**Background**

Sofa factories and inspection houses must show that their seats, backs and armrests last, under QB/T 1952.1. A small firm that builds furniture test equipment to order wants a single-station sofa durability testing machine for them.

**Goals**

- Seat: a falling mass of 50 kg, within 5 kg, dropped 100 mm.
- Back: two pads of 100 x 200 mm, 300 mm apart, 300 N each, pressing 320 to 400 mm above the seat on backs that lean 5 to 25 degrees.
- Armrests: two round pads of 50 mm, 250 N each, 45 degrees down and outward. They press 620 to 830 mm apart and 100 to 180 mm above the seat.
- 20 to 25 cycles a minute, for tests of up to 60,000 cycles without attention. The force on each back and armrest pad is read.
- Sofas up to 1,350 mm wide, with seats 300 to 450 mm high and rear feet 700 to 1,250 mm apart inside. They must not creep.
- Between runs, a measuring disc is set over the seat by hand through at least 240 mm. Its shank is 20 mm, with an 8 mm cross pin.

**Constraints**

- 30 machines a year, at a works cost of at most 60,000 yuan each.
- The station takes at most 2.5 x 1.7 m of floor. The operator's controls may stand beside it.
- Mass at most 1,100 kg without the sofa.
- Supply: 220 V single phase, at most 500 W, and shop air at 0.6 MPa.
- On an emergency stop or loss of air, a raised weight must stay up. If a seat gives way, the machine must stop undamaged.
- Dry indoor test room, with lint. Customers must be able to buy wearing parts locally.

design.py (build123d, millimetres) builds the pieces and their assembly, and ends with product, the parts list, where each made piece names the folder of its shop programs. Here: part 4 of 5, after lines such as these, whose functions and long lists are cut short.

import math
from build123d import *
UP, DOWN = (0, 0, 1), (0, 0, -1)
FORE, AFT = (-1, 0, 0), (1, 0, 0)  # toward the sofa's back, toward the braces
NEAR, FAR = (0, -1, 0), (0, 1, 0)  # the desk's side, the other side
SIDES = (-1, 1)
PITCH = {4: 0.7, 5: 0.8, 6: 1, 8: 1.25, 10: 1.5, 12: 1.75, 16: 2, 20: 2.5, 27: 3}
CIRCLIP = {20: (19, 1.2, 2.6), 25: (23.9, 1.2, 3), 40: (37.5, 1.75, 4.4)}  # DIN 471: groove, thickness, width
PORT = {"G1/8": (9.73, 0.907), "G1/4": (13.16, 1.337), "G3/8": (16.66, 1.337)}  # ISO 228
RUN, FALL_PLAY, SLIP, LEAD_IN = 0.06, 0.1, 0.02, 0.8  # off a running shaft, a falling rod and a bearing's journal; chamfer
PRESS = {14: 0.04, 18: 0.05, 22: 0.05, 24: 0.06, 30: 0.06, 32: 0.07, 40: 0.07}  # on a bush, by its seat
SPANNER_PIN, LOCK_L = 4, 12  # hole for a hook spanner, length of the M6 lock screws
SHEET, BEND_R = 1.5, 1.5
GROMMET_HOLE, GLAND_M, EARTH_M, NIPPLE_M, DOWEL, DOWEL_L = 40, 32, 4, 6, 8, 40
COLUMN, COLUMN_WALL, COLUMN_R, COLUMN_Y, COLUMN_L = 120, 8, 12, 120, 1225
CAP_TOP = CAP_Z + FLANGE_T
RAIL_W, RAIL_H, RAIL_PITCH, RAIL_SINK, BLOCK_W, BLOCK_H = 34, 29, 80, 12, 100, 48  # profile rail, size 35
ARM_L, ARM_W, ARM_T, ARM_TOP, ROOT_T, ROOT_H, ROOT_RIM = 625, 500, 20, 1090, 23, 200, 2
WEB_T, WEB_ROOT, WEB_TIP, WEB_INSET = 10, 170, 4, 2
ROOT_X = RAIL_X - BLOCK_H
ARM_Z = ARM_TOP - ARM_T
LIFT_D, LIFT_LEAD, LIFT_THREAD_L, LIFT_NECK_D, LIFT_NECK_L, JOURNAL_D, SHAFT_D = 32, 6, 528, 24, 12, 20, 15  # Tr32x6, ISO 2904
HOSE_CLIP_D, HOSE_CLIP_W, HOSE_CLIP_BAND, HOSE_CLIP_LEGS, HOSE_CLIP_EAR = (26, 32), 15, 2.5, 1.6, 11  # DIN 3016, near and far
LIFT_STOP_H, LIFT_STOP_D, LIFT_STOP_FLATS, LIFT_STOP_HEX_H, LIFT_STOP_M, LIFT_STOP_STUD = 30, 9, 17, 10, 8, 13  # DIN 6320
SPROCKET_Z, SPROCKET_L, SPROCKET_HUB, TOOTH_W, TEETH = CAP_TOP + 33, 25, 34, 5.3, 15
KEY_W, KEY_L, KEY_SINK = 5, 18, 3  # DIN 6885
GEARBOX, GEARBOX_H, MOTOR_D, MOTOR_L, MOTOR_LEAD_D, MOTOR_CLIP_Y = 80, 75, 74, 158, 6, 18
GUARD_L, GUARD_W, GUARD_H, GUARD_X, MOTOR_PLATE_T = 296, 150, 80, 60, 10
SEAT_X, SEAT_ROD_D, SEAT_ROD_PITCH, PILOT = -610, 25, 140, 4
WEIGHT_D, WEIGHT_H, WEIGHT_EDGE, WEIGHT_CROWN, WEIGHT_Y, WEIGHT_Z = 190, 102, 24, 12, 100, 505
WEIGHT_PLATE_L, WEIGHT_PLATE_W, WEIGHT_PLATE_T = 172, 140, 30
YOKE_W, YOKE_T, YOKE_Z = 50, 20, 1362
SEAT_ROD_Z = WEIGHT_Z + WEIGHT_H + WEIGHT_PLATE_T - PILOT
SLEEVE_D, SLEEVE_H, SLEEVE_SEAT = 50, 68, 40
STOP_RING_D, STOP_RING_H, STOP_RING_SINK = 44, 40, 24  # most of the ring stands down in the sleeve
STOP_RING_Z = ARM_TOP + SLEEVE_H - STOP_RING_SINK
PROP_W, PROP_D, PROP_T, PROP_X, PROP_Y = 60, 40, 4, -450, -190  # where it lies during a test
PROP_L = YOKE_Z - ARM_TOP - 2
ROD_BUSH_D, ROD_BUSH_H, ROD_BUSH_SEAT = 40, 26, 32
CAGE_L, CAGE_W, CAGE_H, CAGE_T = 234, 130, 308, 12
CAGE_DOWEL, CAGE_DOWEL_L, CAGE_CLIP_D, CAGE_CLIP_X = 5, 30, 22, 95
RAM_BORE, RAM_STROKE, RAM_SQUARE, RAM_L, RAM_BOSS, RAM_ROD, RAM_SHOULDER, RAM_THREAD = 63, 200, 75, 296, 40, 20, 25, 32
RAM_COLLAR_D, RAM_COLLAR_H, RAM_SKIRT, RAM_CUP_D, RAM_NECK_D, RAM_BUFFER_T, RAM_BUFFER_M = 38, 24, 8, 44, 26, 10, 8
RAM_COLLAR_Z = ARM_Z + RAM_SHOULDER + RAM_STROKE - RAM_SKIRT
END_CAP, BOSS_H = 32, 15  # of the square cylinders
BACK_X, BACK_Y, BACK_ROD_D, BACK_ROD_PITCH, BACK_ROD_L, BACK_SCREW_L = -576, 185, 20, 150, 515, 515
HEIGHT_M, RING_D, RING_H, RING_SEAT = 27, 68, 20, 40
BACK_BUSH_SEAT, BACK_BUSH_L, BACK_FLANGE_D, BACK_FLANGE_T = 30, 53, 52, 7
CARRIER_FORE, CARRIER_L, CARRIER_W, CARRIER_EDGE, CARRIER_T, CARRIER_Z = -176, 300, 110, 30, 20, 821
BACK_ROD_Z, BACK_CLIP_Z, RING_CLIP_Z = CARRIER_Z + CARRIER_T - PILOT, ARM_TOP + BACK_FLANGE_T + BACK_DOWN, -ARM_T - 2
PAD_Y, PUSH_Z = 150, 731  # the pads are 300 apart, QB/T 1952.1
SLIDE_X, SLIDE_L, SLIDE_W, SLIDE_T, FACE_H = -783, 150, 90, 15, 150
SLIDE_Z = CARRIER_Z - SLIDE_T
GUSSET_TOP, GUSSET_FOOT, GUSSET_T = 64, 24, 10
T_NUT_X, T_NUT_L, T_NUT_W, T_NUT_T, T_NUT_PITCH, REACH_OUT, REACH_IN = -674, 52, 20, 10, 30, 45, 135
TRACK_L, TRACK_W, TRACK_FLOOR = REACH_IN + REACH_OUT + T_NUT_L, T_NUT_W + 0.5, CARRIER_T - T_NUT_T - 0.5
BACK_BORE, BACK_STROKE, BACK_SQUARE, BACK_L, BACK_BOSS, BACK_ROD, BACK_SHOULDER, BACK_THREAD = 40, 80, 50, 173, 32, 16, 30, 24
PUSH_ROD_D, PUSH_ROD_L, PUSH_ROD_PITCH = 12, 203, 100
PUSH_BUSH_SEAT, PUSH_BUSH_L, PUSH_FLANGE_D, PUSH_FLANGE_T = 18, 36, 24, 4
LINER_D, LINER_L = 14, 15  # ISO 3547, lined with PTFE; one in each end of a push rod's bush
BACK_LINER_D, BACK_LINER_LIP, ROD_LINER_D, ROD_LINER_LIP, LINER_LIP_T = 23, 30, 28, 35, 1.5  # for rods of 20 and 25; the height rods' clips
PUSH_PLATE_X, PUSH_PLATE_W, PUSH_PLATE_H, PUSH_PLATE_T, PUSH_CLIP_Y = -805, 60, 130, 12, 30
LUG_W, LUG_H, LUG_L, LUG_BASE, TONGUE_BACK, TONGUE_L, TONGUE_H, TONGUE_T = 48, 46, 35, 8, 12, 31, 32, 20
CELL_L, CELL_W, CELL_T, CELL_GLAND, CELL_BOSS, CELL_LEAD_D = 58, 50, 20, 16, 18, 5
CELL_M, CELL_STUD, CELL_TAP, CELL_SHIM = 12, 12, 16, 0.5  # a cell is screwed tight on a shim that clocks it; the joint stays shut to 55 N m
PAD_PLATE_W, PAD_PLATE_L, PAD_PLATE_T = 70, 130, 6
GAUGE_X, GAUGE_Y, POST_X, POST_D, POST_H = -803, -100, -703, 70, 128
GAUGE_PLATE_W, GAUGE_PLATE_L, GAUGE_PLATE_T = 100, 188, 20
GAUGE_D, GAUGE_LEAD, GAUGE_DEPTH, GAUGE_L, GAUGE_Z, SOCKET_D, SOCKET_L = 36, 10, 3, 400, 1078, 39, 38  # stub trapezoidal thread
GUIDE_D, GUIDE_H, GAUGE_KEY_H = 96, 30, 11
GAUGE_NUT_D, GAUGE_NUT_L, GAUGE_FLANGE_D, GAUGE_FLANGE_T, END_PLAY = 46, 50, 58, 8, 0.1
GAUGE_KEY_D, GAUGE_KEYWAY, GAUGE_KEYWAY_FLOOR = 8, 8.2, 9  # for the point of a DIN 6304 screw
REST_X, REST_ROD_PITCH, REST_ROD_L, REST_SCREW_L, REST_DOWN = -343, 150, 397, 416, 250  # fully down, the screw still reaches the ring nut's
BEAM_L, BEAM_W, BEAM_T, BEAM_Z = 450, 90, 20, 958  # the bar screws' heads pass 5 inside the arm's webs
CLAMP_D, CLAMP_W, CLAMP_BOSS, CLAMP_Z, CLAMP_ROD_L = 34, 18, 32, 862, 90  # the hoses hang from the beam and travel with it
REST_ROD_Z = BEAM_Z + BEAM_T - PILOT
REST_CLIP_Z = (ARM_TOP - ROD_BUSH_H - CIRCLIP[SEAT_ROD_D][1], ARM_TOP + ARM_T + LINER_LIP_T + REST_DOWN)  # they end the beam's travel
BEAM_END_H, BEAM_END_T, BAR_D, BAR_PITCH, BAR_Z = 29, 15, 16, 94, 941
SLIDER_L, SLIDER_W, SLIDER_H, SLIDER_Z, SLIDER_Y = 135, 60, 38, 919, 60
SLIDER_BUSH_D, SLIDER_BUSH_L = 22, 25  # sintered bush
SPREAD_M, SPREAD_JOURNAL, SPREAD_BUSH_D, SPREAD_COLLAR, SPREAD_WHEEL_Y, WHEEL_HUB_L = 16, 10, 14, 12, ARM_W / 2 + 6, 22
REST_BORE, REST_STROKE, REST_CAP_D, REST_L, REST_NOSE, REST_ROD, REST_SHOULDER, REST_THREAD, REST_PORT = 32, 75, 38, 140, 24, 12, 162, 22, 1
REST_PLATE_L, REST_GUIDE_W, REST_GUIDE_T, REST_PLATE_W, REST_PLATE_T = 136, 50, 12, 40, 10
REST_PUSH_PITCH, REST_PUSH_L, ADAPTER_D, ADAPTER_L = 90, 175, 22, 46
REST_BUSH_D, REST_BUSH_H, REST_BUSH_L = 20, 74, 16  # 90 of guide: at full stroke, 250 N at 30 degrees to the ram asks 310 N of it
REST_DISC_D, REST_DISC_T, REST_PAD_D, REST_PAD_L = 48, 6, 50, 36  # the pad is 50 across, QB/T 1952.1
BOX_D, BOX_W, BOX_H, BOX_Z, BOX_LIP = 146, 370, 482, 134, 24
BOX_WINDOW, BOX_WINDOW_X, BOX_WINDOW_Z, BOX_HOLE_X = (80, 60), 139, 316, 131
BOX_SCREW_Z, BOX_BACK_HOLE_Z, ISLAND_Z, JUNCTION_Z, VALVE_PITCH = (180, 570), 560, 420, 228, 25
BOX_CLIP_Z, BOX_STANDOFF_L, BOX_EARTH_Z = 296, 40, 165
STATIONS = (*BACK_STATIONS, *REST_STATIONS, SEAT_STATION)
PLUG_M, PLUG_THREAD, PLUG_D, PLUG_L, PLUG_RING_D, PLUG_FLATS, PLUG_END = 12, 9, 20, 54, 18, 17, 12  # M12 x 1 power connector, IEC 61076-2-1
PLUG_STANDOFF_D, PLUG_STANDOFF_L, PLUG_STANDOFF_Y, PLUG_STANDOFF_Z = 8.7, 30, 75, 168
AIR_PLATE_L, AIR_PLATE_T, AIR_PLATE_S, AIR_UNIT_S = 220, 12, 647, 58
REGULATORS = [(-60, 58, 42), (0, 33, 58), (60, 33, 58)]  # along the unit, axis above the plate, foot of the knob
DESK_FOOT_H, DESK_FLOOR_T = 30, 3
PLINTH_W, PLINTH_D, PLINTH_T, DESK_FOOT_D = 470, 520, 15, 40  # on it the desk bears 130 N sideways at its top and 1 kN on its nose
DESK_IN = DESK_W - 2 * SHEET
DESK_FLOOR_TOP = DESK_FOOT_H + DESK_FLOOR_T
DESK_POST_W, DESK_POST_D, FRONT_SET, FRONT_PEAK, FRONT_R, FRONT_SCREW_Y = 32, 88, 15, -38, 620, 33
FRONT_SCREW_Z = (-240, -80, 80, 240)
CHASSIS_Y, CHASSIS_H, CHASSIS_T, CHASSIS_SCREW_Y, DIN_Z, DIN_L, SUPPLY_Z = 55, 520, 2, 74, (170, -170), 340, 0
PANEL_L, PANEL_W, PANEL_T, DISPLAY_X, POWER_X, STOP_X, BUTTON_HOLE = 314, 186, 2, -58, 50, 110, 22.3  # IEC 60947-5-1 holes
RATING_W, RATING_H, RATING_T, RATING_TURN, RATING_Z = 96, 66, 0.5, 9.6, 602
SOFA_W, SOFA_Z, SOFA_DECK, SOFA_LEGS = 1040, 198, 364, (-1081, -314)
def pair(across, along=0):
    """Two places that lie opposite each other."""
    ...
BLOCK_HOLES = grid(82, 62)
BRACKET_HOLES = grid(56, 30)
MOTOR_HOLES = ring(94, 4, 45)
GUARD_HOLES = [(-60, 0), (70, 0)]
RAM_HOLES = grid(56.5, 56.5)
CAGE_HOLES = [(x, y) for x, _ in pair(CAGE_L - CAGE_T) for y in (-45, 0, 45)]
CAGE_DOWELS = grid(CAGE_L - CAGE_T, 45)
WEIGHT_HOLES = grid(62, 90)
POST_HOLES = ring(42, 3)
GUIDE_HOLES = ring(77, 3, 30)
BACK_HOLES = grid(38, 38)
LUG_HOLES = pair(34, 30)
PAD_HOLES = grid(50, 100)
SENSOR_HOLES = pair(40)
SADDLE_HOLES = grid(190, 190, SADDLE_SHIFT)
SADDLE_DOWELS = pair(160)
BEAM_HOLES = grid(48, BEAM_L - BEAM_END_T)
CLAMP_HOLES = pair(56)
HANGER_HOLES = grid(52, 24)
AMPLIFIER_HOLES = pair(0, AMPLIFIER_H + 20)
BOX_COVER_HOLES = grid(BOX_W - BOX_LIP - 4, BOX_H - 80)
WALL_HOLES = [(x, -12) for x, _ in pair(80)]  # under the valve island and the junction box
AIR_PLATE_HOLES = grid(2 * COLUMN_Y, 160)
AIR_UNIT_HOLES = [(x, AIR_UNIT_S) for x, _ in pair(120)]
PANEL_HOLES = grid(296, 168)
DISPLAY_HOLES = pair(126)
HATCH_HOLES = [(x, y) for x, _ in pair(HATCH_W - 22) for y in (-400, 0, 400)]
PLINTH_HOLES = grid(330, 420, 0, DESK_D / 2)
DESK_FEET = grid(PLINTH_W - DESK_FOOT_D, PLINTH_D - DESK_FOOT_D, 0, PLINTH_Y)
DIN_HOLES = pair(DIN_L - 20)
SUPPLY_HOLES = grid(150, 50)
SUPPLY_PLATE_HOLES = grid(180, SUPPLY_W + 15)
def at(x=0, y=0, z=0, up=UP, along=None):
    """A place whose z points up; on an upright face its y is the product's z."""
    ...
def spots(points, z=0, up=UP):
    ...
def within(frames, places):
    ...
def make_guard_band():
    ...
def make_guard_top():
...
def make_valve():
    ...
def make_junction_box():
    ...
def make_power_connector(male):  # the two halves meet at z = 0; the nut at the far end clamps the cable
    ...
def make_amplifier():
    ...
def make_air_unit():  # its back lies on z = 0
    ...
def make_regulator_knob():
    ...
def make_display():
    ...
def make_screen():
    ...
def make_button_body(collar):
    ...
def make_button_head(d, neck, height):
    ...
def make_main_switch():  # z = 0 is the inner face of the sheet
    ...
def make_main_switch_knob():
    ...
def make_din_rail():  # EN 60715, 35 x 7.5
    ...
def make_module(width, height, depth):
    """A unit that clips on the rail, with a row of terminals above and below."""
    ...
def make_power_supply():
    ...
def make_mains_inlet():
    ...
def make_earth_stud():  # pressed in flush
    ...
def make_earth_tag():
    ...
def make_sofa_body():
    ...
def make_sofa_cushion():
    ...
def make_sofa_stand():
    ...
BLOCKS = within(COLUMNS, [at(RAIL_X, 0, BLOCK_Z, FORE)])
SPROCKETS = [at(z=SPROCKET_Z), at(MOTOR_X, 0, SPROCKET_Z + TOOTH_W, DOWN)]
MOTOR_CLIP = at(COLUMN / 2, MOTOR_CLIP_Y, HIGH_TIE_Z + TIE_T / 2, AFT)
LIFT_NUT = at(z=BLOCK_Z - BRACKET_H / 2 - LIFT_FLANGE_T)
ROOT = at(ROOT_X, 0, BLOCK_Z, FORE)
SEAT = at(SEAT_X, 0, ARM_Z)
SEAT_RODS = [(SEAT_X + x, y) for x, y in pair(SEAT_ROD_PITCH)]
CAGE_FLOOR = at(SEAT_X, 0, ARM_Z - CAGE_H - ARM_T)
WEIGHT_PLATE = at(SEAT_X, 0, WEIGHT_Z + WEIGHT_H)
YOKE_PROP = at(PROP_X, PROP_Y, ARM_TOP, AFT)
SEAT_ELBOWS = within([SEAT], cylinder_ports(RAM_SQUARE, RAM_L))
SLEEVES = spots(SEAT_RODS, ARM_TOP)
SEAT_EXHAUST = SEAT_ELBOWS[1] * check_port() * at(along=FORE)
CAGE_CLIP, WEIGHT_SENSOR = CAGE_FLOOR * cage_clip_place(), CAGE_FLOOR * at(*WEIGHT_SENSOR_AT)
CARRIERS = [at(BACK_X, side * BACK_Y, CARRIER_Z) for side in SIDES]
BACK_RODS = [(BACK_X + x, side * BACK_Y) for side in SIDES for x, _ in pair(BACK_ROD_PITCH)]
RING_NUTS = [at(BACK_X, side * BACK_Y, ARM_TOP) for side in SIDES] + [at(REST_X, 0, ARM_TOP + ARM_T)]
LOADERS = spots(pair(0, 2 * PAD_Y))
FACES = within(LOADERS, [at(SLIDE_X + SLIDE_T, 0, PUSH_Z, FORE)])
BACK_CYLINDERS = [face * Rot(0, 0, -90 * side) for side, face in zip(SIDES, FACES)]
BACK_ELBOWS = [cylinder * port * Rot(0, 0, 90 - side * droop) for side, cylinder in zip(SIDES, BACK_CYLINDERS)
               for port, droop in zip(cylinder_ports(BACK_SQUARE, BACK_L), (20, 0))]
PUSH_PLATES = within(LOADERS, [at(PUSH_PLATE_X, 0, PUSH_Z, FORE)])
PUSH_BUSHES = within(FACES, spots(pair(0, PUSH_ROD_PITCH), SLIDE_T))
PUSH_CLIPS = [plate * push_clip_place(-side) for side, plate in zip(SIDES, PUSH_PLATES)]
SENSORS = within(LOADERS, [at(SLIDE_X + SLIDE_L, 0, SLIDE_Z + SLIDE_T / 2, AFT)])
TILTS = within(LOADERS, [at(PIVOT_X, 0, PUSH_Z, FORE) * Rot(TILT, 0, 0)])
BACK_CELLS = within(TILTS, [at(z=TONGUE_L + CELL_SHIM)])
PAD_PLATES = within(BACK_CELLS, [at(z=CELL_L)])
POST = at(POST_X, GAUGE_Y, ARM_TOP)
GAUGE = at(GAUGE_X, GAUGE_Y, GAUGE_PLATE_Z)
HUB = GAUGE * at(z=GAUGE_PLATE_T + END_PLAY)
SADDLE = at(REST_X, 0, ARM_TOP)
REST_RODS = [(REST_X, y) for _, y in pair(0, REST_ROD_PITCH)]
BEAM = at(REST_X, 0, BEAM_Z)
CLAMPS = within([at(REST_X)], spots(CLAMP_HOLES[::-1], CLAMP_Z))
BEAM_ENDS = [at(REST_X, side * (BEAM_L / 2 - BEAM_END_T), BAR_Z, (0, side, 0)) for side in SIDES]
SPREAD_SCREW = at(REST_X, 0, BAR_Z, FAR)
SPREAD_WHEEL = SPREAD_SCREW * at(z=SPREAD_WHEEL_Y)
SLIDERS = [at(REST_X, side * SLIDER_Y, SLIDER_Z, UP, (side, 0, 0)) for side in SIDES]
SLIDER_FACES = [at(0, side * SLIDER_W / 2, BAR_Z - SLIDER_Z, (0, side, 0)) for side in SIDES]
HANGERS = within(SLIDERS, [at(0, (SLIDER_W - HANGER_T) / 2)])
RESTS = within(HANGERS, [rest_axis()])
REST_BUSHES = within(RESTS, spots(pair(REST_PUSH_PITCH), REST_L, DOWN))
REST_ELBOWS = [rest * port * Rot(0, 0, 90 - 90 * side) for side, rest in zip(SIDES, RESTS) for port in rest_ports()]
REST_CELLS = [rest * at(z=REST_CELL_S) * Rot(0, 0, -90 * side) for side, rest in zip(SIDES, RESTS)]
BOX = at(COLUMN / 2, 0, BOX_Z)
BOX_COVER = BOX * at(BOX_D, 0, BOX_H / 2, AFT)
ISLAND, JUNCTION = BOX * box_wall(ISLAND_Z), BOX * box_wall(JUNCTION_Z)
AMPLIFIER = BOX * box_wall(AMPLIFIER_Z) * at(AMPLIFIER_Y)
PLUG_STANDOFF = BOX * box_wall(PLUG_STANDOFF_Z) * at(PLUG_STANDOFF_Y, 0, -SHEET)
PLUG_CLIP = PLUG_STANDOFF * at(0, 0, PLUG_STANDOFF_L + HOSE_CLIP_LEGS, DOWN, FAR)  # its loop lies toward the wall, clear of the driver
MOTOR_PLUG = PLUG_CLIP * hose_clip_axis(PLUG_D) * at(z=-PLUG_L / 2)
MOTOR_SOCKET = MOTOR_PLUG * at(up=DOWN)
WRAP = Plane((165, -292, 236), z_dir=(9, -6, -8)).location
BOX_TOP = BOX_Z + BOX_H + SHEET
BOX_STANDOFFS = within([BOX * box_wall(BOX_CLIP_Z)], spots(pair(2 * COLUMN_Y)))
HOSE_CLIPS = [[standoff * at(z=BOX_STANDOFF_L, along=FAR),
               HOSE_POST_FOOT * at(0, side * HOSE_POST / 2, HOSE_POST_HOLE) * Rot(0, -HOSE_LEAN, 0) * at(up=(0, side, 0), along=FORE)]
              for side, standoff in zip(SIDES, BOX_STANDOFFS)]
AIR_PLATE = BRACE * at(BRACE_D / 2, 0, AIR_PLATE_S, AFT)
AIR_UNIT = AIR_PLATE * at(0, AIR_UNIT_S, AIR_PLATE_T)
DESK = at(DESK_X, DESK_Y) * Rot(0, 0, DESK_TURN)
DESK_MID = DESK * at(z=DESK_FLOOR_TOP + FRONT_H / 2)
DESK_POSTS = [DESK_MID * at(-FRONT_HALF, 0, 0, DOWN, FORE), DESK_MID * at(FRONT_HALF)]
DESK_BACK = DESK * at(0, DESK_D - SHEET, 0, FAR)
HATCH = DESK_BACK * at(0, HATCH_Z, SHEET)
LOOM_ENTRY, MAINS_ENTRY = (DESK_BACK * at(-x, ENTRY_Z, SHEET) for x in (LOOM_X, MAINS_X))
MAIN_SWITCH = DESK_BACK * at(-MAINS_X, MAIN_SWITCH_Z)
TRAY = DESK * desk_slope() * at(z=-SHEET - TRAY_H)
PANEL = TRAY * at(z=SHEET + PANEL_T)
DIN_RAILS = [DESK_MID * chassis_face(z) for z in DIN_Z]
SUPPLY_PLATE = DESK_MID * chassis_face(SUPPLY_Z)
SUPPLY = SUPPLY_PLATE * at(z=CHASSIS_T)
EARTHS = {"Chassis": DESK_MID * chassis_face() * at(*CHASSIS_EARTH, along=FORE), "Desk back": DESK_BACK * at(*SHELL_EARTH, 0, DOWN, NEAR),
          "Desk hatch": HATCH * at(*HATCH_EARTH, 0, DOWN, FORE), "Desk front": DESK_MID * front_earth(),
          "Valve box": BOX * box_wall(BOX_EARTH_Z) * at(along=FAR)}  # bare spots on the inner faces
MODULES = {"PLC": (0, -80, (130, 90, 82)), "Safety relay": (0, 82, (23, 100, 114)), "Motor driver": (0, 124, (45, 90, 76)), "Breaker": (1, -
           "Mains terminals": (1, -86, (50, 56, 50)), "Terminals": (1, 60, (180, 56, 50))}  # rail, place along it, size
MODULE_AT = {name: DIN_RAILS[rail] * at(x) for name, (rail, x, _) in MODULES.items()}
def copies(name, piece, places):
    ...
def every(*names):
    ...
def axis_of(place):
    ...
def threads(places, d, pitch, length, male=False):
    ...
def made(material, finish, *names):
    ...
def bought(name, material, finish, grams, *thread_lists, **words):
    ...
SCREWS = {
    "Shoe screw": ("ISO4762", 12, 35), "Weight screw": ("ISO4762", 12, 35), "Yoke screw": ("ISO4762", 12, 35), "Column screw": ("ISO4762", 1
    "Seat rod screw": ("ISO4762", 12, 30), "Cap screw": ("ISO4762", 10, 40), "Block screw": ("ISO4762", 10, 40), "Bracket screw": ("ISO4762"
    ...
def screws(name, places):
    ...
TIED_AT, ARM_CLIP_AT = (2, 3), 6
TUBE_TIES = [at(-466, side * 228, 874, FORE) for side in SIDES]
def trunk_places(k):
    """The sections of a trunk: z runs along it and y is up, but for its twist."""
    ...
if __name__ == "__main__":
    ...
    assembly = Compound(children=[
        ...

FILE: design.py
        *copies("Key", make_key(), within(SPROCKETS, [at(SHAFT_D / 2 - KEY_SINK, 0, SPROCKET_L / 2, AFT)])),  # Key
        *screws("Sprocket screw", within(SPROCKETS, [at(SHAFT_D / 2 - KEY_SINK + KEY_W + 8, 0, 16, AFT)])),  # Sprocket screw
        *copies("Chain", make_chain(), [at(z=SPROCKET_Z + TOOTH_W / 2)]),  # Chain
        *copies("Guard standoff", make_standoff(GUARD_H - MOTOR_PLATE_T), spots(GUARD_HOLES, CAP_TOP + MOTOR_PLATE_T)),  # Guard standoff
        *copies("Guard band", make_guard_band(), [at(GUARD_X, 0, CAP_TOP)]),  # Guard band
        *copies("Guard top", make_guard_top(), [at(GUARD_X, 0, CAP_TOP + GUARD_H)]),  # Guard top
        *screws("Guard screw", spots(GUARD_HOLES, CAP_TOP + GUARD_H + SHEET)),  # Guard screw
        *copies("Arm top", make_arm_top(), [SEAT]),  # Arm top
        *copies("Arm root", make_arm_root(), [ROOT]),  # Arm root
        *copies("Arm web", make_arm_web(), [at(ROOT_X - ROOT_T, y + WEB_T / 2, ARM_Z, NEAR) for _, y in pair(0, ARM_W - 2 * WEB_INSET - WEB_T)]),  # Arm web
        *screws("Block screw", within(BLOCKS, spots(BLOCK_HOLES, BLOCK_H + ROOT_T))),  # Block screw
        *screws("Bracket screw", within([ROOT], spots(BRACKET_HOLES, ROOT_T))),  # Bracket screw
        *copies("Seat sleeve", make_seat_sleeve(), SLEEVES),  # Seat sleeve
        *copies("Sleeve liner", make_ring(SEAT_ROD_D, ROD_LINER_D, LINER_L), within(SLEEVES, liner_places(ARM_T, SLEEVE_H - STOP_RING_SINK))),  # Sleeve liner
        *copies("Grease nipple", make_grease_nipple(), [LIFT_NUT * lift_nipple_place()]),  # Grease nipple
        *copies("Stop ring", make_ring(SEAT_ROD_D + 1, STOP_RING_D, STOP_RING_H), spots(SEAT_RODS, STOP_RING_Z)),  # Stop ring
        *copies("Seat cylinder", make_seat_cylinder(), [SEAT]),  # Seat cylinder
        *copies("Seat piston", make_piston_rod(RAM_BORE, RAM_ROD, (END_CAP - RAM_L, -END_CAP - RAM_STROKE), RAM_SHOULDER, 16, RAM_THREAD),
                [SEAT * at(z=RAM_STROKE)]),  # Seat piston
        *copies("Seat elbow", make_seat_elbow(), SEAT_ELBOWS[:1]),  # Seat elbow
        *copies("Seat check", make_seat_check(), SEAT_ELBOWS[1:]),  # Seat check
        *copies("Seat exhaust", make_seat_exhaust(), [SEAT_EXHAUST]),  # Seat exhaust
        *screws("Seat cylinder screw", within([SEAT], spots(RAM_HOLES, ARM_T - 9))),  # Seat cylinder screw
        *copies("Ram collar", make_ram_collar(), [at(SEAT_X, 0, RAM_COLLAR_Z)]),  # Ram collar
        *copies("Ram cup", make_ram_cup(), [at(SEAT_X, 0, RAM_COLLAR_Z + RAM_COLLAR_H)]),  # Ram cup
        *copies("Ram buffer", make_stud_foot(RAM_CUP_D, RAM_BUFFER_T, RAM_BUFFER_M, 12), [at(SEAT_X, 0, YOKE_Z - RAM_BUFFER_T)]),  # Ram buffer
        *copies("Cage side", make_cage_side(), [SEAT * at(x - CAGE_T / 2, 0, -CAGE_H / 2, AFT) for x, _ in pair(CAGE_L - CAGE_T)]),  # Cage side
        *copies("Cage floor", make_cage_floor(), [CAGE_FLOOR]),  # Cage floor
        *screws("Cage screw", within([SEAT], spots(CAGE_HOLES, ARM_T - 7)) + within([CAGE_FLOOR], spots(CAGE_HOLES, 7, DOWN))),  # Cage screw
        *copies("Cage dowel", make_dowel(CAGE_DOWEL, CAGE_DOWEL_L),
                within([SEAT], spots(CAGE_DOWELS, ARM_T - CAGE_DOWEL_L)) + within([CAGE_FLOOR], spots(CAGE_DOWELS, CAGE_DOWEL_L, DOWN))),  # Cage dowel
        *copies("Cage bush", make_flanged_ring(SEAT_ROD_D, ROD_BUSH_SEAT + PRESS[ROD_BUSH_SEAT], 21.5, 39, 3.5), spots(SEAT_RODS, ARM_Z - CAGE_H)),  # Cage bush
        *copies("Cage clip", make_hose_clip(CAGE_CLIP_D), [CAGE_CLIP]),  # Cage clip
        *screws("Cage clip screw", [CAGE_CLIP * at(z=HOSE_CLIP_LEGS)]),  # Cage clip screw
        *copies("Weight sensor", make_weight_sensor(), [WEIGHT_SENSOR]),  # Weight sensor
        *copies("Rod bush", make_rod_bush(), spots(REST_RODS, ARM_TOP, DOWN)),  # Rod bush
        *copies("Rod liner", make_flanged_ring(SEAT_ROD_D, ROD_LINER_D, LINER_L, ROD_LINER_LIP, LINER_LIP_T),
                within(spots(REST_RODS, ARM_TOP, DOWN), flanged_liner_places(ARM_T, ROD_BUSH_H - LINER_LIP_T))),  # Rod liner
        *copies("Seat rod", make_seat_rod(), spots(SEAT_RODS, SEAT_ROD_Z)),  # Seat rod
        *copies("Weight plate", make_weight_plate(), [WEIGHT_PLATE]),  # Weight plate
        *screws("Seat rod screw", within([WEIGHT_PLATE], spots(pair(SEAT_ROD_PITCH), 13, DOWN))),  # Seat rod screw
        *copies("Seat weight", make_seat_weight(), [at(SEAT_X, side * WEIGHT_Y, WEIGHT_Z, UP, (side, 0, 0)) for side in SIDES]),  # Seat weight
        *screws("Weight screw", within([WEIGHT_PLATE], spots(WEIGHT_HOLES, WEIGHT_PLATE_T - 13))),  # Weight screw
        *copies("Yoke", make_yoke(), [at(SEAT_X, 0, YOKE_Z)]),  # Yoke
        *screws("Yoke screw", spots(SEAT_RODS, YOKE_Z + YOKE_T)),  # Yoke screw
        *copies("Yoke prop", make_yoke_prop(), [YOKE_PROP]),  # Yoke prop
        *copies("Prop screw", make_wing_screw(), [YOKE_PROP * at(0, PROP_T, PROP_L / 2, FAR)]),  # Prop screw
        *copies("Back bush", make_back_bush(), spots(BACK_RODS, ARM_TOP)),  # Back bush
        *copies("Back liner", make_flanged_ring(BACK_ROD_D, BACK_LINER_D, LINER_L, BACK_LINER_LIP, LINER_LIP_T),
                within(spots(BACK_RODS, ARM_TOP), flanged_liner_places(BACK_BUSH_L - LINER_LIP_T, BACK_FLANGE_T - LINER_LIP_T))),  # Back liner
        *copies("Ring nut", make_ring_nut(), RING_NUTS),  # Ring nut
        *copies("Ring nut clip", make_circlip(RING_SEAT), within(RING_NUTS, [at(z=-ARM_T - 0.2, up=DOWN)])),  # Ring nut clip
        *copies("Ring lock screw", make_set_screw(6, LOCK_L), within(RING_NUTS, [ring_lock_place(HEIGHT_M / 2 + LOCK_L)])),  # Ring lock screw
        *copies("Near carrier", make_near_carrier(), CARRIERS[:1]),  # Near carrier
        *copies("Far carrier", make_far_carrier(), CARRIERS[1:]),  # Far carrier
        *copies("Back height screw", make_threaded_rod(BACK_SCREW_L), CARRIERS),  # Back height screw
        *copies("Back rod", make_back_rod(), spots(BACK_RODS, BACK_ROD_Z)),  # Back rod
        *screws("Back rod screw", spots(BACK_RODS, CARRIER_Z + 9, DOWN)),  # Back rod screw
        *copies("Back rod clip", make_circlip(BACK_ROD_D), spots(BACK_RODS, BACK_CLIP_Z)),  # Back rod clip
        *copies("Slot nut", make_slot_nut(), within(LOADERS, [at(T_NUT_X, 0, CARRIER_Z + TRACK_FLOOR)])),  # Slot nut
        *copies("Reach bolt", make_hexagon_bolt(10, 35, 16, 6.4), within(LOADERS, [at(T_NUT_X + x, 0, SLIDE_Z, DOWN) for x, _ in pair(T_NUT_PITCH)])),  # Reach bolt
        *copies("Back slide", make_back_slide(), within(LOADERS, [at(SLIDE_X, 0, SLIDE_Z)])),  # Back slide
        *copies("Back face", make_back_face(), FACES),  # Back face
        *copies("Back gusset", make_back_gusset(),
                [at(SLIDE_X + SLIDE_T, y + GUSSET_T / 2, SLIDE_Z, NEAR) for _, y in pair(0, 2 * PAD_Y + SLIDE_W - GUSSET_T)]),  # Back gusset
        *copies("Push bush", make_push_bush(), PUSH_BUSHES),  # Push bush
        *copies("Push liner", make_liner(), within(PUSH_BUSHES, liner_places(PUSH_BUSH_L, PUSH_FLANGE_T))),  # Push liner
        *copies("Back cylinder", make_square_cylinder(BACK_BORE, BACK_SQUARE, BACK_L, BACK_BOSS, BACK_ROD, BACK_HOLES, 6, "G1/4"), BACK_CYLINDERS),  # Back cylinder
        *copies("Back piston", make_piston_rod(BACK_BORE, BACK_ROD, (END_CAP - BACK_L, -END_CAP - BACK_STROKE), BACK_SHOULDER, 12, BACK_THREAD), FACES),  # Back piston
        *screws("Back cylinder screw", within(FACES, spots(BACK_HOLES, SLIDE_T))),  # Back cylinder screw
        *copies("Back elbow", make_elbow("G1/4", 8), BACK_ELBOWS),  # Back elbow
        *copies("Back sensor", make_back_sensor(), SENSORS),  # Back sensor
        *screws("Sensor screw", within(SENSORS, spots(SENSOR_HOLES, 4))),  # Sensor screw
        *copies("Piston nut", make_nut(12, 18, 6), within(PUSH_PLATES, [at(z=-6)])),  # Piston nut
        *copies("Back push plate", make_back_push_plate(), PUSH_PLATES),  # Back push plate
        *copies("Cell clip", make_hose_clip(CELL_LEAD_D), PUSH_CLIPS),  # Cell clip
        *screws("Cell clip screw", within(PUSH_CLIPS, [at(z=HOSE_CLIP_LEGS)])),  # Cell clip screw
        *copies("Back push rod", make_back_push_rod(), within(PUSH_PLATES, spots(pair(0, PUSH_ROD_PITCH), 0, DOWN))),  # Back push rod
        *screws("Back push screw", within(PUSH_PLATES, spots(pair(0, PUSH_ROD_PITCH), PUSH_PLATE_T))),  # Back push screw
        *copies("Tilt lug", make_tilt_lug(), within(PUSH_PLATES, [at(z=PUSH_PLATE_T)])),  # Tilt lug
        *screws("Lug screw", within(PUSH_PLATES, spots(LUG_HOLES, 0, DOWN))),  # Lug screw
        *copies("Tilt tongue", make_tilt_tongue(), within(TILTS, [at(TONGUE_T / 2, 0, 0, FORE, UP)])),  # Tilt tongue
        *copies("Pivot washer", make_ring(10.2, 18.1, 2.2), within(TILTS, [at(LUG_W / 2, 0, 0, AFT)])),  # Pivot washer
        *screws("Pivot screw", within(TILTS, [at(LUG_W / 2 + 2.2, 0, 0, AFT)])),  # Pivot screw
        *copies("Back cell", make_load_cell(), BACK_CELLS),  # Back cell
        *screws("Tongue stud", within(BACK_CELLS, [at(z=CELL_STUD)])),  # Tongue stud
        *copies("Tongue shim", make_ring(CELL_M + 0.1, CELL_BOSS, CELL_SHIM), within(BACK_CELLS, [at(up=DOWN)])),  # Tongue shim
        *screws("Cell screw", within(PAD_PLATES, [at(z=PAD_PLATE_T)])),  # Cell screw
        *copies("Pad plate", make_pad_plate(), PAD_PLATES),  # Pad plate
        *copies("Back pad", make_back_pad(), within(PAD_PLATES, [at(z=PAD_PLATE_T)])),  # Back pad
        *copies("Pad screw", make_pad_screw(), within(PAD_PLATES, spots(PAD_HOLES, 0, DOWN))),  # Pad screw
        *copies("Gauge post", make_gauge_post(), [POST]),  # Gauge post
        *screws("Post screw", within([POST], spots(POST_HOLES, -ARM_T, DOWN))),  # Post screw
        *copies("Gauge plate", make_gauge_plate(), [GAUGE]),  # Gauge plate
        *screws("Gauge plate screw", within([POST], spots(POST_HOLES, POST_H + GAUGE_PLATE_T - 11))),  # Gauge plate screw
        *copies("Gauge guide", make_gauge_guide(), [GAUGE * at(z=-GUIDE_H)]),  # Gauge guide
        *screws("Guide screw", within([GAUGE], spots(GUIDE_HOLES, 7 - GUIDE_H, DOWN))),  # Guide screw
        *copies("Gauge key", make_gauge_key(), [GAUGE * at(0, GAUGE_KEYWAY_FLOOR, GAUGE_KEY_H - GUIDE_H, FAR)]),  # Gauge key
        *copies("Gauge nut", make_gauge_nut(), [GAUGE * at(z=-GAUGE_FLANGE_T - END_PLAY)]),  # Gauge nut
        *copies("Gauge hub", make_gauge_hub(), [HUB]),  # Gauge hub
        *copies("Gauge spoke", make_gauge_spoke(), within([HUB], spoke_places())),  # Gauge spoke
        *screws("Hub screw", [HUB * hub_screw_place((GAUGE_NUT_D - RUN) / 2 + 20)]),  # Hub screw
        *copies("Gauge screw", make_gauge_screw(), [at(GAUGE_X, GAUGE_Y, GAUGE_Z)]),  # Gauge screw
        *copies("Saddle", make_saddle(), [SADDLE]),  # Saddle
        *screws("Saddle screw", within([SADDLE], spots(SADDLE_HOLES, ARM_T - 11))),  # Saddle screw
        *copies("Saddle dowel", make_dowel(DOWEL, DOWEL_L), within([SADDLE], spots(SADDLE_DOWELS, ARM_T - DOWEL_L))),  # Saddle dowel
        *copies("Rest height screw", make_threaded_rod(REST_SCREW_L), [BEAM]),  # Rest height screw
        *copies("Rest rod", make_rest_rod(), spots(REST_RODS, REST_ROD_Z)),  # Rest rod
        *screws("Rest rod screw", spots(REST_RODS, BEAM_Z + 9, DOWN)),  # Rest rod screw
        *copies("Rest rod clip", make_circlip(SEAT_ROD_D), [place for z in REST_CLIP_Z for place in spots(REST_RODS, z)]),  # Rest rod clip
        *copies("Beam", make_beam(), [BEAM]),  # Beam
        *screws("Clamp rod", within(CLAMPS, [at(z=CLAMP_BOSS - 10, up=DOWN)])),  # Clamp rod
        *copies("Clamp nut", make_nut(8, 13, 6.8), within([BEAM], spots(CLAMP_HOLES, 0, DOWN))),  # Clamp nut
        *copies("Hose clamp", make_hose_clamp(), CLAMPS),  # Hose clamp
        *copies("Beam end", make_beam_end(), BEAM_ENDS),  # Beam end
        *screws("Beam screw", within([BEAM], spots(BEAM_HOLES, BEAM_T))),  # Beam screw
        *copies("Slide bar", make_slide_bar(), within(BEAM_ENDS[:1], spots(pair(BAR_PITCH), 0, DOWN))),  # Slide bar
        *screws("Bar screw", within(BEAM_ENDS, spots(pair(BAR_PITCH), BEAM_END_T))),  # Bar screw
        *copies("Spread bush", make_flanged_ring(SPREAD_JOURNAL, SPREAD_BUSH_D + PRESS[SPREAD_BUSH_D], 14, 18, 2), within(BEAM_ENDS, [at(up=DOWN)])),  # Spread bush
        *copies("Spread screw", make_spread_screw(), [SPREAD_SCREW]),  # Spread screw
        *copies("Spread collar", make_spread_collar(), [SPREAD_SCREW]),  # Spread collar
        *screws("Collar screw", [SPREAD_SCREW * at(14, 0, 0, AFT)]),  # Collar screw
        *copies("Spread wheel", make_spread_wheel(), [SPREAD_WHEEL]),  # Spread wheel
        *screws("Wheel screw", [SPREAD_WHEEL * at((SPREAD_JOURNAL - RUN) / 2 + 8, 0, 7, AFT)]),  # Wheel screw
        *copies("Slider", make_slider(), SLIDERS),  # Slider
        *copies("Slider bush", make_ring(BAR_D, SLIDER_BUSH_D + PRESS[SLIDER_BUSH_D], SLIDER_BUSH_L, -SLIDER_BUSH_L),
                within(within(SLIDERS, SLIDER_FACES), spots(pair(BAR_PITCH)))),  # Slider bush
        *copies("Slider lock screw", make_hexagon_bolt(8, 16, 13, 5.3),
                within(SLIDERS, spots(pair(BAR_PITCH), BAR_Z - SLIDER_Z - (BAR_D - RUN) / 2 - 16, DOWN))),  # Slider lock screw
        *copies("Left spread nut", make_left_spread_nut(), [SLIDERS[0] * SLIDER_FACES[0]]),  # Left spread nut
        *copies("Right spread nut", make_right_spread_nut(), [SLIDERS[1] * SLIDER_FACES[0]]),  # Right spread nut
        *copies("Hanger", make_hanger(), HANGERS),  # Hanger
        *screws("Hanger screw", within(HANGERS, spots(HANGER_HOLES, SLIDER_H - 7))),  # Hanger screw
        *copies("Rest cylinder", make_rest_cylinder(), RESTS),  # Rest cylinder
        *copies("Rest piston", make_piston_rod(REST_BORE, REST_ROD, (24, REST_L - 24 - REST_STROKE), REST_SHOULDER, 10, REST_THREAD), RESTS),  # Rest piston
        *copies("Rest elbow", make_elbow("G1/8", 6), REST_ELBOWS),  # Rest elbow
        *copies("Rest guide plate", make_rest_guide_plate(), within(RESTS, [at(z=REST_L)])),  # Rest guide plate
        *copies("Rest bush", make_rest_bush(), REST_BUSHES),  # Rest bush
        *copies("Rest liner", make_liner(), within(REST_BUSHES, liner_places(REST_BUSH_L, REST_BUSH_H))),  # Rest liner
        *copies("Tail lock screw", make_set_screw(6, LOCK_L), within(RESTS, [tail_lock_place(REST_NOSE / 2 + LOCK_L)])),  # Tail lock screw
        *copies("Nose lock screw", make_set_screw(6, LOCK_L), within(RESTS, [at(z=REST_L) * nose_lock_place(REST_NOSE / 2 + LOCK_L)])),  # Nose lock screw
        *copies("Rest push plate", make_rest_push_plate(), within(RESTS, [at(z=REST_SHOULDER)])),  # Rest push plate
        *copies("Rest push rod", make_rest_push_rod(), within(RESTS, spots(pair(REST_PUSH_PITCH), REST_SHOULDER, DOWN))),  # Rest push rod
        *screws("Rest push screw", within(RESTS, spots(pair(REST_PUSH_PITCH), REST_SHOULDER + REST_PLATE_T))),  # Rest push screw
        *copies("Cell adapter", make_cell_adapter(), within(RESTS, [at(z=REST_SHOULDER + REST_PLATE_T)])),  # Cell adapter
        *screws("Adapter stud", within(REST_CELLS, [at(z=CELL_STUD)])),  # Adapter stud
        *copies("Adapter shim", make_ring(CELL_M + 0.1, CELL_BOSS, CELL_SHIM), within(REST_CELLS, [at(z=-CELL_SHIM)])),  # Adapter shim
        *copies("Rest cell", make_load_cell(), REST_CELLS),  # Rest cell
        *screws("Rest stud", within(REST_CELLS, [at(z=CELL_L - CELL_STUD + 35)])),  # Rest stud
        *copies("Rest disc", make_rest_disc(), within(REST_CELLS, [at(z=CELL_L)])),  # Rest disc
        *copies("Rest pad", make_rest_pad(), within(REST_CELLS, [at(z=CELL_L + REST_DISC_T)])),  # Rest pad
        *copies("Valve box", make_valve_box(), [BOX]),  # Valve box
        *copies("Box end", make_box_end(), [BOX * at(z=z) for z in (-SHEET, BOX_H)]),  # Box end
        *screws("Box screw", within([BOX * box_wall(z) for z in BOX_SCREW_Z], spots(pair(2 * COLUMN_Y)))),  # Box screw
        *copies("Box clinch nut", make_clinch_nut(5),
                within([BOX_COVER], spots(BOX_COVER_HOLES, -SHEET, DOWN)) + within([ISLAND, JUNCTION], spots(WALL_HOLES, -SHEET, DOWN))),  # Box clinch nut
        *copies("Box grommet", make_grommet(), [at(BOX_HOLE_X, 0, BOX_TOP), BOX * box_wall(BOX_BACK_HOLE_Z)]),  # Box grommet
        *copies("Window trim", make_window_trim(), [at(BOX_WINDOW_X, side * BOX_W / 2, BOX_WINDOW_Z, way) for side, way in zip(SIDES, (NEAR, FAR))]),  # Window trim
        *copies("Manifold", make_manifold(), [ISLAND]),  # Manifold
        *copies("Valve", make_valve(), [ISLAND * at(station * VALVE_PITCH, 30) for station in STATIONS]),  # Valve
        *copies("Junction box", make_junction_box(), [JUNCTION]),  # Junction box
        *screws("Wall screw", within([ISLAND, JUNCTION], spots(WALL_HOLES, 4))),  # Wall screw
        *copies("Amplifier stud", make_earth_stud(), within([AMPLIFIER], spots(AMPLIFIER_HOLES, -SHEET))),  # Amplifier stud
        *copies("Amplifier", make_amplifier(), [AMPLIFIER]),  # Amplifier
        *copies("Amplifier nut", make_nut(4, 7, 3.2), within([AMPLIFIER], spots(AMPLIFIER_HOLES, 3))),  # Amplifier nut
        *copies("Plug standoff", make_ring(6, PLUG_STANDOFF_D, PLUG_STANDOFF_L), [PLUG_STANDOFF]),  # Plug standoff
        *copies("Plug clip", make_hose_clip(PLUG_D), [PLUG_CLIP]),  # Plug clip
        *screws("Plug clip screw", [PLUG_CLIP * at(up=DOWN)]),  # Plug clip screw
        *copies("Motor plug", make_power_connector(male=True), [MOTOR_PLUG]),  # Motor plug
        *copies("Motor socket", make_power_connector(male=False), [MOTOR_SOCKET]),  # Motor socket
        *copies("Loom wrap", make_loom_wrap(), [WRAP]),  # Loom wrap
        *copies("Box cover", make_box_cover(), [BOX_COVER]),  # Box cover
        *screws("Cover screw", within([BOX_COVER], spots(BOX_COVER_HOLES, SHEET))),  # Cover screw

        *copies("Box standoff", make_standoff(BOX_STANDOFF_L), BOX_STANDOFFS),  # Box standoff
        *copies("Near hose clip", make_hose_clip(HOSE_CLIP_D[0]), HOSE_CLIPS[0]),  # Near hose clip
        *copies("Far hose clip", make_hose_clip(HOSE_CLIP_D[1]), HOSE_CLIPS[1]),  # Far hose clip
        *screws("Hose clip screw", [clip * at(z=HOSE_CLIP_LEGS) for clips in zip(*HOSE_CLIPS) for clip in clips]),  # Hose clip screw
        *copies("Lead clip", make_hose_clip(MOTOR_LEAD_D), [MOTOR_CLIP]),  # Lead clip
        *screws("Lead clip screw", [MOTOR_CLIP * at(z=HOSE_CLIP_LEGS)]),  # Lead clip screw
        *copies("Near cable tie", make_cable_tie(21), [trunk_places(0)[k] for k in TIED_AT]),  # Near cable tie
        *copies("Far cable tie", make_cable_tie(28), [trunk_places(1)[k] for k in TIED_AT[1:]]),  # Far cable tie
        *copies("Tube tie", make_cable_tie(15.5), TUBE_TIES),  # Tube tie
        *copies("Air plate", make_air_plate(), [AIR_PLATE]),  # Air plate
        *screws("Air plate screw", within([AIR_PLATE], spots(AIR_PLATE_HOLES, AIR_PLATE_T))),  # Air plate screw
        *copies("Air unit", make_air_unit(), [AIR_UNIT]),  # Air unit
        *copies("Regulator knob", make_regulator_knob(), [AIR_UNIT * at(x, knob, z, FAR) for x, z, knob in REGULATORS]),  # Regulator knob
        *screws("Air unit screw", within([AIR_PLATE], spots(AIR_UNIT_HOLES, 0, DOWN))),  # Air unit screw
        *copies("Desk floor", make_desk_floor(), [DESK * at(z=DESK_FOOT_H)]),  # Desk floor
        *copies("Desk plinth", make_desk_plinth(), [DESK * at(z=DESK_FOOT_H - PLINTH_T)]),  # Desk plinth
        *screws("Plinth screw", within([DESK], spots(PLINTH_HOLES, DESK_FLOOR_TOP))),  # Plinth screw
        *copies("Desk foot", make_stud_foot(DESK_FOOT_D, DESK_FOOT_H - PLINTH_T, 8, 14), within([DESK], spots(DESK_FEET, DESK_FOOT_H - PLINTH_T, DOWN))),  # Desk foot
        *copies("Desk right side", make_desk_right_side(), [DESK * at(DESK_IN / 2, up=AFT)]),  # Desk right side
        *copies("Desk left side", make_desk_left_side(), [DESK * at(-DESK_IN / 2, up=FORE)]),  # Desk left side
        *copies("Desk skin", make_desk_skin(), [DESK]),  # Desk skin
        *copies("Desk post", make_desk_post(), DESK_POSTS),  # Desk post
        *copies("Desk back", make_desk_back(), [DESK_BACK]),  # Desk back
        *copies("Panel tray", make_panel_tray(), [TRAY]),  # Panel tray
        *copies("Post clinch nut", make_clinch_nut(5),
                within(DESK_POSTS, [at(SHEET, y, z, AFT) for y in (FRONT_SCREW_Y, CHASSIS_SCREW_Y) for z in FRONT_SCREW_Z])),  # Post clinch nut
        *copies("Hatch clinch nut", make_clinch_nut(5), within([HATCH], spots(HATCH_HOLES, -SHEET, DOWN))),  # Hatch clinch nut
        *copies("Tray clinch nut", make_clinch_nut(4), within([TRAY], spots(PANEL_HOLES, 0, DOWN))),  # Tray clinch nut
        *copies("Desk front", make_desk_front(), [DESK_MID]),  # Desk front
        *screws("Front screw", within(DESK_POSTS, [at(-SHEET, FRONT_SCREW_Y, z, FORE) for z in FRONT_SCREW_Z])),  # Front screw
        *copies("Rating plate", make_rating_plate(), [DESK * at(0, front_centre(), RATING_Z) * Rot(0, 0, RATING_TURN - 90) * at(FRONT_R + SHEET)]),  # Rating plate
        *copies("Chassis", make_chassis(), [DESK_MID]),  # Chassis
        *screws("Chassis screw", within(DESK_POSTS, [at(-CHASSIS_T, CHASSIS_SCREW_Y, z, FORE) for z in FRONT_SCREW_Z])),  # Chassis screw
        *copies("Chassis clinch nut", make_clinch_nut(4),
                within(DIN_RAILS, spots(DIN_HOLES, -CHASSIS_T, DOWN)) + within([SUPPLY_PLATE], spots(SUPPLY_PLATE_HOLES, -CHASSIS_T, DOWN))),  # Chassis clinch nut
        *copies("Supply plate", make_supply_plate(), [SUPPLY_PLATE]),  # Supply plate
        *screws("Supply plate screw", within([SUPPLY], spots(SUPPLY_PLATE_HOLES))),  # Supply plate screw
        *copies("Power supply", make_power_supply(), [SUPPLY]),  # Power supply
        *screws("Supply screw", within([SUPPLY], spots(SUPPLY_HOLES, -CHASSIS_T, DOWN))),  # Supply screw
        *copies("DIN rail", make_din_rail(), DIN_RAILS),  # DIN rail
        *screws("DIN screw", within(DIN_RAILS, spots(DIN_HOLES, 1))),  # DIN screw
        *copies("PLC", make_module(*MODULES["PLC"][2]), [MODULE_AT["PLC"]]),  # PLC
        *copies("Safety relay", make_module(*MODULES["Safety relay"][2]), [MODULE_AT["Safety relay"]]),  # Safety relay
        *copies("Motor driver", make_module(*MODULES["Motor driver"][2]), [MODULE_AT["Motor driver"]]),  # Motor driver
        *copies("Terminals", make_module(*MODULES["Terminals"][2]), [MODULE_AT["Terminals"]]),  # Terminals
        *copies("Mains terminals", make_module(*MODULES["Mains terminals"][2]), [MODULE_AT["Mains terminals"]]),  # Mains terminals
        *copies("Breaker", make_module(*MODULES["Breaker"][2]), [MODULE_AT["Breaker"]]),  # Breaker
        *copies("Earth stud", make_earth_stud(), [place * at(z=-CHASSIS_T if name == "Chassis" else -SHEET) for name, place in EARTHS.items()]),  # Earth stud
        *copies("Earth tag", make_earth_tag(), list(EARTHS.values())),  # Earth tag
        *copies("Earth washer", make_ring(4.3, 8, 0.5), within(EARTHS.values(), [at(z=0.8)])),  # Earth washer
        *copies("Earth nut", make_nut(4, 7, 3.2), within(EARTHS.values(), [at(z=1.3)])),  # Earth nut
        *copies("Control panel", make_control_panel(), [TRAY * at(z=SHEET)]),  # Control panel
        *screws("Panel screw", within([PANEL], spots(PANEL_HOLES))),  # Panel screw
        *copies("Display", make_display(), [PANEL * at(DISPLAY_X)]),  # Display
        *copies("Screen", make_screen(), [PANEL * at(DISPLAY_X, 0, 3)]),  # Screen
        *copies("Display nut", make_nut(4, 7, 3.2), within([PANEL * at(DISPLAY_X)], spots(DISPLAY_HOLES, -PANEL_T, DOWN))),  # Display nut
        *copies("Power button", make_button_body(29), [PANEL * at(POWER_X)]),  # Power button
        *copies("Power button cap", make_button_head(24, 1, 8), [PANEL * at(POWER_X, 0, 11)]),  # Power button cap
        *copies("Stop button", make_button_body(34), [PANEL * at(STOP_X)]),  # Stop button
        *copies("Stop button head", make_button_head(40, 7, 16), [PANEL * at(STOP_X, 0, 11)]),  # Stop button head
        *copies("Button nut", make_nut(22, 27, 6), [PANEL * at(x, 0, -PANEL_T, DOWN) for x in (POWER_X, STOP_X)]),  # Button nut
        *copies("Loom gland", make_loom_gland(), [LOOM_ENTRY]),  # Loom gland
        *copies("Gland nut", make_nut(GLAND_M, 41, 7), [LOOM_ENTRY * at(z=-SHEET, up=DOWN)]),  # Gland nut
        *copies("Mains inlet", make_mains_inlet(), [MAINS_ENTRY]),  # Mains inlet
        *copies("Inlet nut", make_nut(20, 25, 5), [MAINS_ENTRY * at(z=-SHEET, up=DOWN)]),  # Inlet nut
        *copies("Main switch", make_main_switch(), [MAIN_SWITCH]),  # Main switch
        *copies("Main switch knob", make_main_switch_knob(), [MAIN_SWITCH * at(z=10)]),  # Main switch knob
        *copies("Main switch nut", make_nut(22, 27, 6), [MAIN_SWITCH * at(z=SHEET)]),  # Main switch nut
        *copies("Desk hatch", make_desk_hatch(), [HATCH]),  # Desk hatch
        *screws("Hatch screw", within([HATCH], spots(HATCH_HOLES, SHEET))),  # Hatch screw
        *copies("Sofa body", make_sofa_body(), [at()]),  # Sofa body
        *copies("Sofa cushion", make_sofa_cushion(), [at(-620, 0, SOFA_DECK)]),  # Sofa cushion
        *copies("Sofa stand", make_sofa_stand(), [at(z=SOFA_Z)]),  # Sofa stand
    ])

    STEEL, PALE, GREY, DESK_GREY = "mild steel S235", "#cdccd6 paint", "#7a807e paint", "#d9dbd8 paint"
    RAIL_SET = "profile rail and carriage 35, long flanged, 600 long, 60.2 kN"
    BEARING_UNIT = "two-bolt flange ball bearing UCFL204, for a shaft of 20"
    THRUST_BEARING = "axial ball bearing 51104 (20 x 35 x 10), 15 kN"
    GEAR_MOTOR = "DC gear motor 80 mm, 24 V 120 W, 7 A, 30:1, 60 rpm, 12 N m"
    SEAT_CYLINDER = "short-body air cylinder 63 x 200, end cushions, two reed switches, 1870 N at 6 bar"
    BACK_CYLINDER = "short-body air cylinder 40 x 80, magnetic piston, 754 N at 6 bar"
    REST_CYLINDER = "round air cylinder 32 x 75, threaded at both ends, 483 N at 6 bar"
    VALVE_ISLAND = "valve island, four solenoid valves 5/2, one 5/3 open-centre with meter-in throttle, 1000 l/min, 24 V DC 3 W, three pressure zones, silencers"
    AIR_SET = "air service unit G3/8: inlet coupling, shut-off valve, filter regulator, pressure switch, dump valve 24 V, two precision regulators, gauges"
    TOUCH_DISPLAY = "touch display 24 V 3 W, RS-485"
    CAM_SWITCH = "rotary cam switch 16 A, 230 V, 0-1, 2-pole with earth terminal, centre fixing for a 22 mm hole"
    POWER_BUTTON = "start button for a 22 mm hole, 24 V, 1 NO"
    STOP_BUTTON = "mushroom emergency stop for a 22 mm hole, head 40, 24 V, 2 NC"
    SOFA = "armless sofa, the test specimen"
    CELL = bought("S-type load cell 200 kg, 2 mV/V, M12", "alloy steel", "nickel", 380, threads([at(up=DOWN), at(z=CELL_L)], CELL_M, PITCH[CELL_M], CELL_STUD + 2))
    LOCK_SCREW = bought(f"set screw M6 x {LOCK_L} with brass pad", "steel", "blackened steel", 2, threads([at()], 6, 1, LOCK_L, True))
    WHICH = ("near", "far")
    CARRIER, SPREAD_NUT = every("Near carrier", "Far carrier"), every("Left spread nut", "Right spread nut")
    BEHIND, SLOPE, DESK_RIGHT = axis_of(DESK_BACK), axis_of(PANEL), axis_of(DESK * at(up=AFT))
    AHEAD, DESK_LEFT = [-v for v in BEHIND], [-v for v in DESK_RIGHT]

    pieces = {
        **made(STEEL, "#a9abb2 paint", "Deck plate", "Deck side tube", "Deck end tube", "Deck cross tube", "Foot boss"),
        **made(STEEL, PALE, "Column tube", "Column foot", "Column head", "Rail bar", "Tie plate", "Brace tube", "Brace pad", "Brace shoe", "Cap plate", "Motor plate"),
        **made(STEEL, GREY, "Nut bracket", "Arm top", "Arm root", "Arm web", "Cage side", "Cage floor", "Yoke", "Near carrier", "Far carrier", "Back slide",
               "Back face", "Back gusset", "Back push plate", "Gauge plate", "Saddle", "Beam", "Beam end", "Slider", "Hanger", "Rest guide plate",
               "Rest push plate", "Air plate", "Hose post"),
        **made(STEEL, DESK_GREY, "Desk plinth"),
        **made(STEEL, "blackened steel", "Push bush", "Rest bush", "Seat sleeve", "Rod bush", "Back bush"),
        **made(STEEL, "zinc steel", "Stop bar", "Stop fence", "Slot nut", "Tilt lug", "Tilt tongue", "Pad plate", "Gauge post", "Gauge guide", "Gauge hub",
               "Gauge spoke", "Ram cup", "Cell adapter", "Rest disc", "Fence wing", "Fence hook", "Yoke prop"),
        **made(STEEL, "#302e2b paint", "Weight plate"),
        **made("cast iron", "#221f1d paint", "Seat weight"),
        **made("steel C45", "chrome", "Seat rod", "Back rod", "Back push rod", "Rest rod", "Slide bar", "Rest push rod"),
        **made("steel C45", "steel", "Lift screw", "Gauge screw", "Spread screw"),
        **made("phosphor bronze", "bronze", "Lift nut", "Ring nut", "Gauge nut", "Left spread nut", "Right spread nut"),
        **made("brass C360", "brass", "Ram collar"),
        **made("maple", "maple", "Back pad"),
        **made("acetal (POM)", "#b39b76 plastic", "Rest pad"),
        **made("steel DC01", PALE, "Guard band", "Guard top", "Valve box", "Box end", "Box cover"),
        **made("steel DC01", DESK_GREY, "Desk floor", "Desk right side", "Desk left side", "Desk skin", "Desk post", "Desk back", "Panel tray", "Desk hatch"),
        **made("steel DC01", "#1f7a64 paint", "Desk front"),
        **made("galvanised steel DX51D", "zinc steel", "Chassis", "Supply plate"),
        **made("aluminium 5052-H32", "#1b1b1b paint", "Control panel"),
        **made("brass C260", "brass", "Rating plate"),
        **{name: {"bought": f"{standard} M{m}x{length}", **({"finish": "blackened steel"} if standard == "ISO4762" else {})} for name, (standard, m, length) in SCREWS.items()},
        "Reach bolt": {"bought": "ISO4017 M10x35", "finish": "blackened steel"},
        "Pad screw": {"bought": "TAPPING 4.2x32", "finish": "blackened steel"},
        "Saddle dowel": {"bought": f"ISO2338 {DOWEL}x{DOWEL_L}"},
        "Cage dowel": {"bought": f"ISO2338 {CAGE_DOWEL}x{CAGE_DOWEL_L}"},
        "Column dowel": bought(f"slotted spring pin ISO 8752 {DOWEL} x {DOWEL_L}, heavy duty, 42.76 kN", "spring steel", "oiled spring steel", 8.9),
        **{name: bought("wing screw M6 x 12, DIN 316, zinc steel", "malleable iron and steel 4.6", "zinc steel", 13.5, threads([at()], 6, 1, 12, True))
           for name in ("Wing screw", "Prop screw")},
        "Grease nipple": bought("grease nipple M6, DIN 71412 A, straight", "zinc steel", "zinc steel", 3.1, threads([at()], NIPPLE_M, 1, 5.5, True)),
        **{name: {"bought": "ISO7089 M6"} for name in ("Motor washer", "Wing washer")},
        "Stop washer": {"bought": "ISO7089 M10"},
        **{name: bought("shim ring DIN 988 12 x 18 x 0.5", "steel", "steel", 0.55) for name in ("Tongue shim", "Adapter shim")},
        "Foot nut": {"bought": "ISO4035 M20"},
        "Thrust nut": {"bought": "ISO4035 M20x1.5"},
        "Piston nut": {"bought": "ISO4035 M12x1.25"},
        "Clamp nut": {"bought": "ISO4032 M8"},
        **{name: {"bought": "ISO4032 M4"} for name in ("Display nut", "Earth nut", "Amplifier nut")},
        **{name: {"bought": "STUD M4x10"} for name in ("Earth stud", "Amplifier stud")},
        **{name: {"bought": "CLINCH M5"} for name in ("Box clinch nut", "Post clinch nut", "Hatch clinch nut")},
        **{name: {"bought": "CLINCH M4"} for name in ("Tray clinch nut", "Chassis clinch nut")},
        "Plug standoff": {"bought": f"STANDOFF M6x{PLUG_STANDOFF_L}"},
        **{name: LOCK_SCREW for name in ("Ring lock screw", "Tail lock screw", "Nose lock screw")},
        "Slider lock screw": bought("hexagon head clamp screw M8 x 16 with brass pad", "steel", "blackened steel", 12, threads([at()], 8, 1.25, 16, True)),
        "Pivot washer": bought("split spring lock washer DIN 127 B 10", "spring steel", "blackened steel", 2.5),
        "Earth washer": bought("toothed lock washer DIN 6798 A 4.3", "spring steel", "zinc steel", 0.2),
        "Gauge key": bought("tommy screw DIN 6304 M12 x 50", "steel", "blackened steel", 135, threads([at(z=50)], 12, 1.75, 40, True)),
        **{name: bought(f"threaded rod DIN 976 M27 x {length}, 8.8", "steel", "steel", round(3.8 * length), threads([at(up=DOWN)], HEIGHT_M, 3, length, True))
           for name, length in (("Back height screw", BACK_SCREW_L), ("Rest height screw", REST_SCREW_L))},
        **{name: bought(f"shaft circlip DIN 471 {d} x {CIRCLIP[d][1]}", "spring steel", "blackened steel", grams, flexible=True)
           for name, d, grams in (("Ring nut clip", RING_SEAT, 6), ("Back rod clip", BACK_ROD_D, 1.3), ("Rest rod clip", SEAT_ROD_D, 1.8))},
        "Levelling foot": bought("levelling foot M20 x 47, steel base 90, 1500 kg", "steel", "zinc steel", 750, threads([at(z=72)], 20, 2.5, 47, True)),
        "Desk foot": bought("rubber foot 40 x 15 with stud M8 x 14", "rubber", "black rubber", 40, threads([at()], 8, 1.25, 14, True)),
        "Lift stop": bought(f"foot with threaded shank DIN 6320 {LIFT_STOP_H} x M{LIFT_STOP_M}", "steel C45", "blackened steel", 35,
                            threads([at()], LIFT_STOP_M, PITCH[LIFT_STOP_M], LIFT_STOP_STUD, True)),
        # If a seat gives way, the two rings take 20 J in 12 at 2.8 kN, which the carriages bear; the test ends at their first touch.
        "Stop ring": bought("cellular polyurethane buffer spring 44 x 26 x 40", "polyurethane", "#b8722c rubber", 26),
        "Ram buffer": bought("polyurethane bumper 44 x 10, 90 Shore A, with stud M8 x 12", "polyurethane", "#b8722c rubber", 35, threads([at()], RAM_BUFFER_M, 1.25, 12, True)),
        "Rail": bought(RAIL_SET, "bearing steel", "#4a4b45 paint", 3780),
        "Rail block": bought(RAIL_SET, "bearing steel", "blackened steel", 2060, threads(spots(BLOCK_HOLES, BLOCK_H), 10, 1.5, 18)),
        "Limit switch": bought("inductive limit switch M12 x 1, 24 V, NC, 4 mm, with lock nut, lead and screw-on plug", "brass", "nickel", 35,
                               threads([at(z=24)], 12, 1, 50, True)),
        "Bearing housing": bought(BEARING_UNIT, "cast iron", "dark grey paint", 388),
        "Bearing ring": bought(BEARING_UNIT, "bearing steel 100Cr6", "bright steel", 72, threads(grub_places(), 6, 1, 5)),
        "Thrust washer": bought(THRUST_BEARING, "bearing steel 100Cr6", "ground steel", 14.4),
        "Thrust race": bought(THRUST_BEARING, "bearing steel 100Cr6", "ground steel", 24.6),
        "Gearbox": bought(GEAR_MOTOR, "aluminium", "#66696a paint", 1300, threads(spots(MOTOR_HOLES), 6, 1, 14)),
        "Motor can": bought(GEAR_MOTOR, "steel", "zinc steel", 2300),
        "Motor shaft": bought(GEAR_MOTOR, "steel", "steel", 130),
        "Sprocket": bought("hub sprocket ISO 606 06B-1 with 15 teeth, finish-bored 15 H7, keyway and M5 set screw", "steel C45", "steel", 165,
                           threads([at(SPROCKET_HUB / 2, 0, 16, AFT)], 5, 0.8, 7.2)),
        "Key": bought("parallel key DIN 6885 A 5 x 5 x 18", "steel C45", "steel", 3.3),
        "Chain": bought("roller chain 06B-1, simplex, 44 pitches", "steel", "grey steel", 172),
        **{name: bought(f"male-female hexagon standoff M6 x {length}", "steel", "zinc steel", round(0.65 * length), threads([at()], 6, 1, 9, True),
                        threads([at(z=length)], 6, 1, 14)) for name, length in (("Guard standoff", GUARD_H - MOTOR_PLATE_T), ("Box standoff", BOX_STANDOFF_L))},
        "Seat cylinder": bought(SEAT_CYLINDER, "aluminium", "anodised aluminium", 1850, threads(spots(RAM_HOLES), 8, 1.25, 16),
                                threads(cylinder_ports(RAM_SQUARE, RAM_L), *PORT["G3/8"], 10)),
        "Seat piston": bought(SEAT_CYLINDER, "chromed steel C45", "chrome", 880, threads([at(z=RAM_SHOULDER, up=DOWN)], 16, 1.5, RAM_THREAD, True)),
        "Back cylinder": bought(BACK_CYLINDER, "aluminium", "anodised aluminium", 680, threads(spots(BACK_HOLES), 6, 1, 16),
                                threads(cylinder_ports(BACK_SQUARE, BACK_L), *PORT["G1/4"], 10)),
        "Back piston": bought(BACK_CYLINDER, "chromed steel C45", "chrome", 340, threads([at(z=BACK_SHOULDER, up=DOWN)], 12, 1.25, BACK_THREAD, True)),
        "Rest cylinder": bought(REST_CYLINDER, "stainless steel 304 and aluminium", "stainless steel", 290, threads([at(), at(z=REST_L + 14)], REST_NOSE, 2, 12, True),
                                threads(rest_ports(), *PORT["G1/8"], 8)),
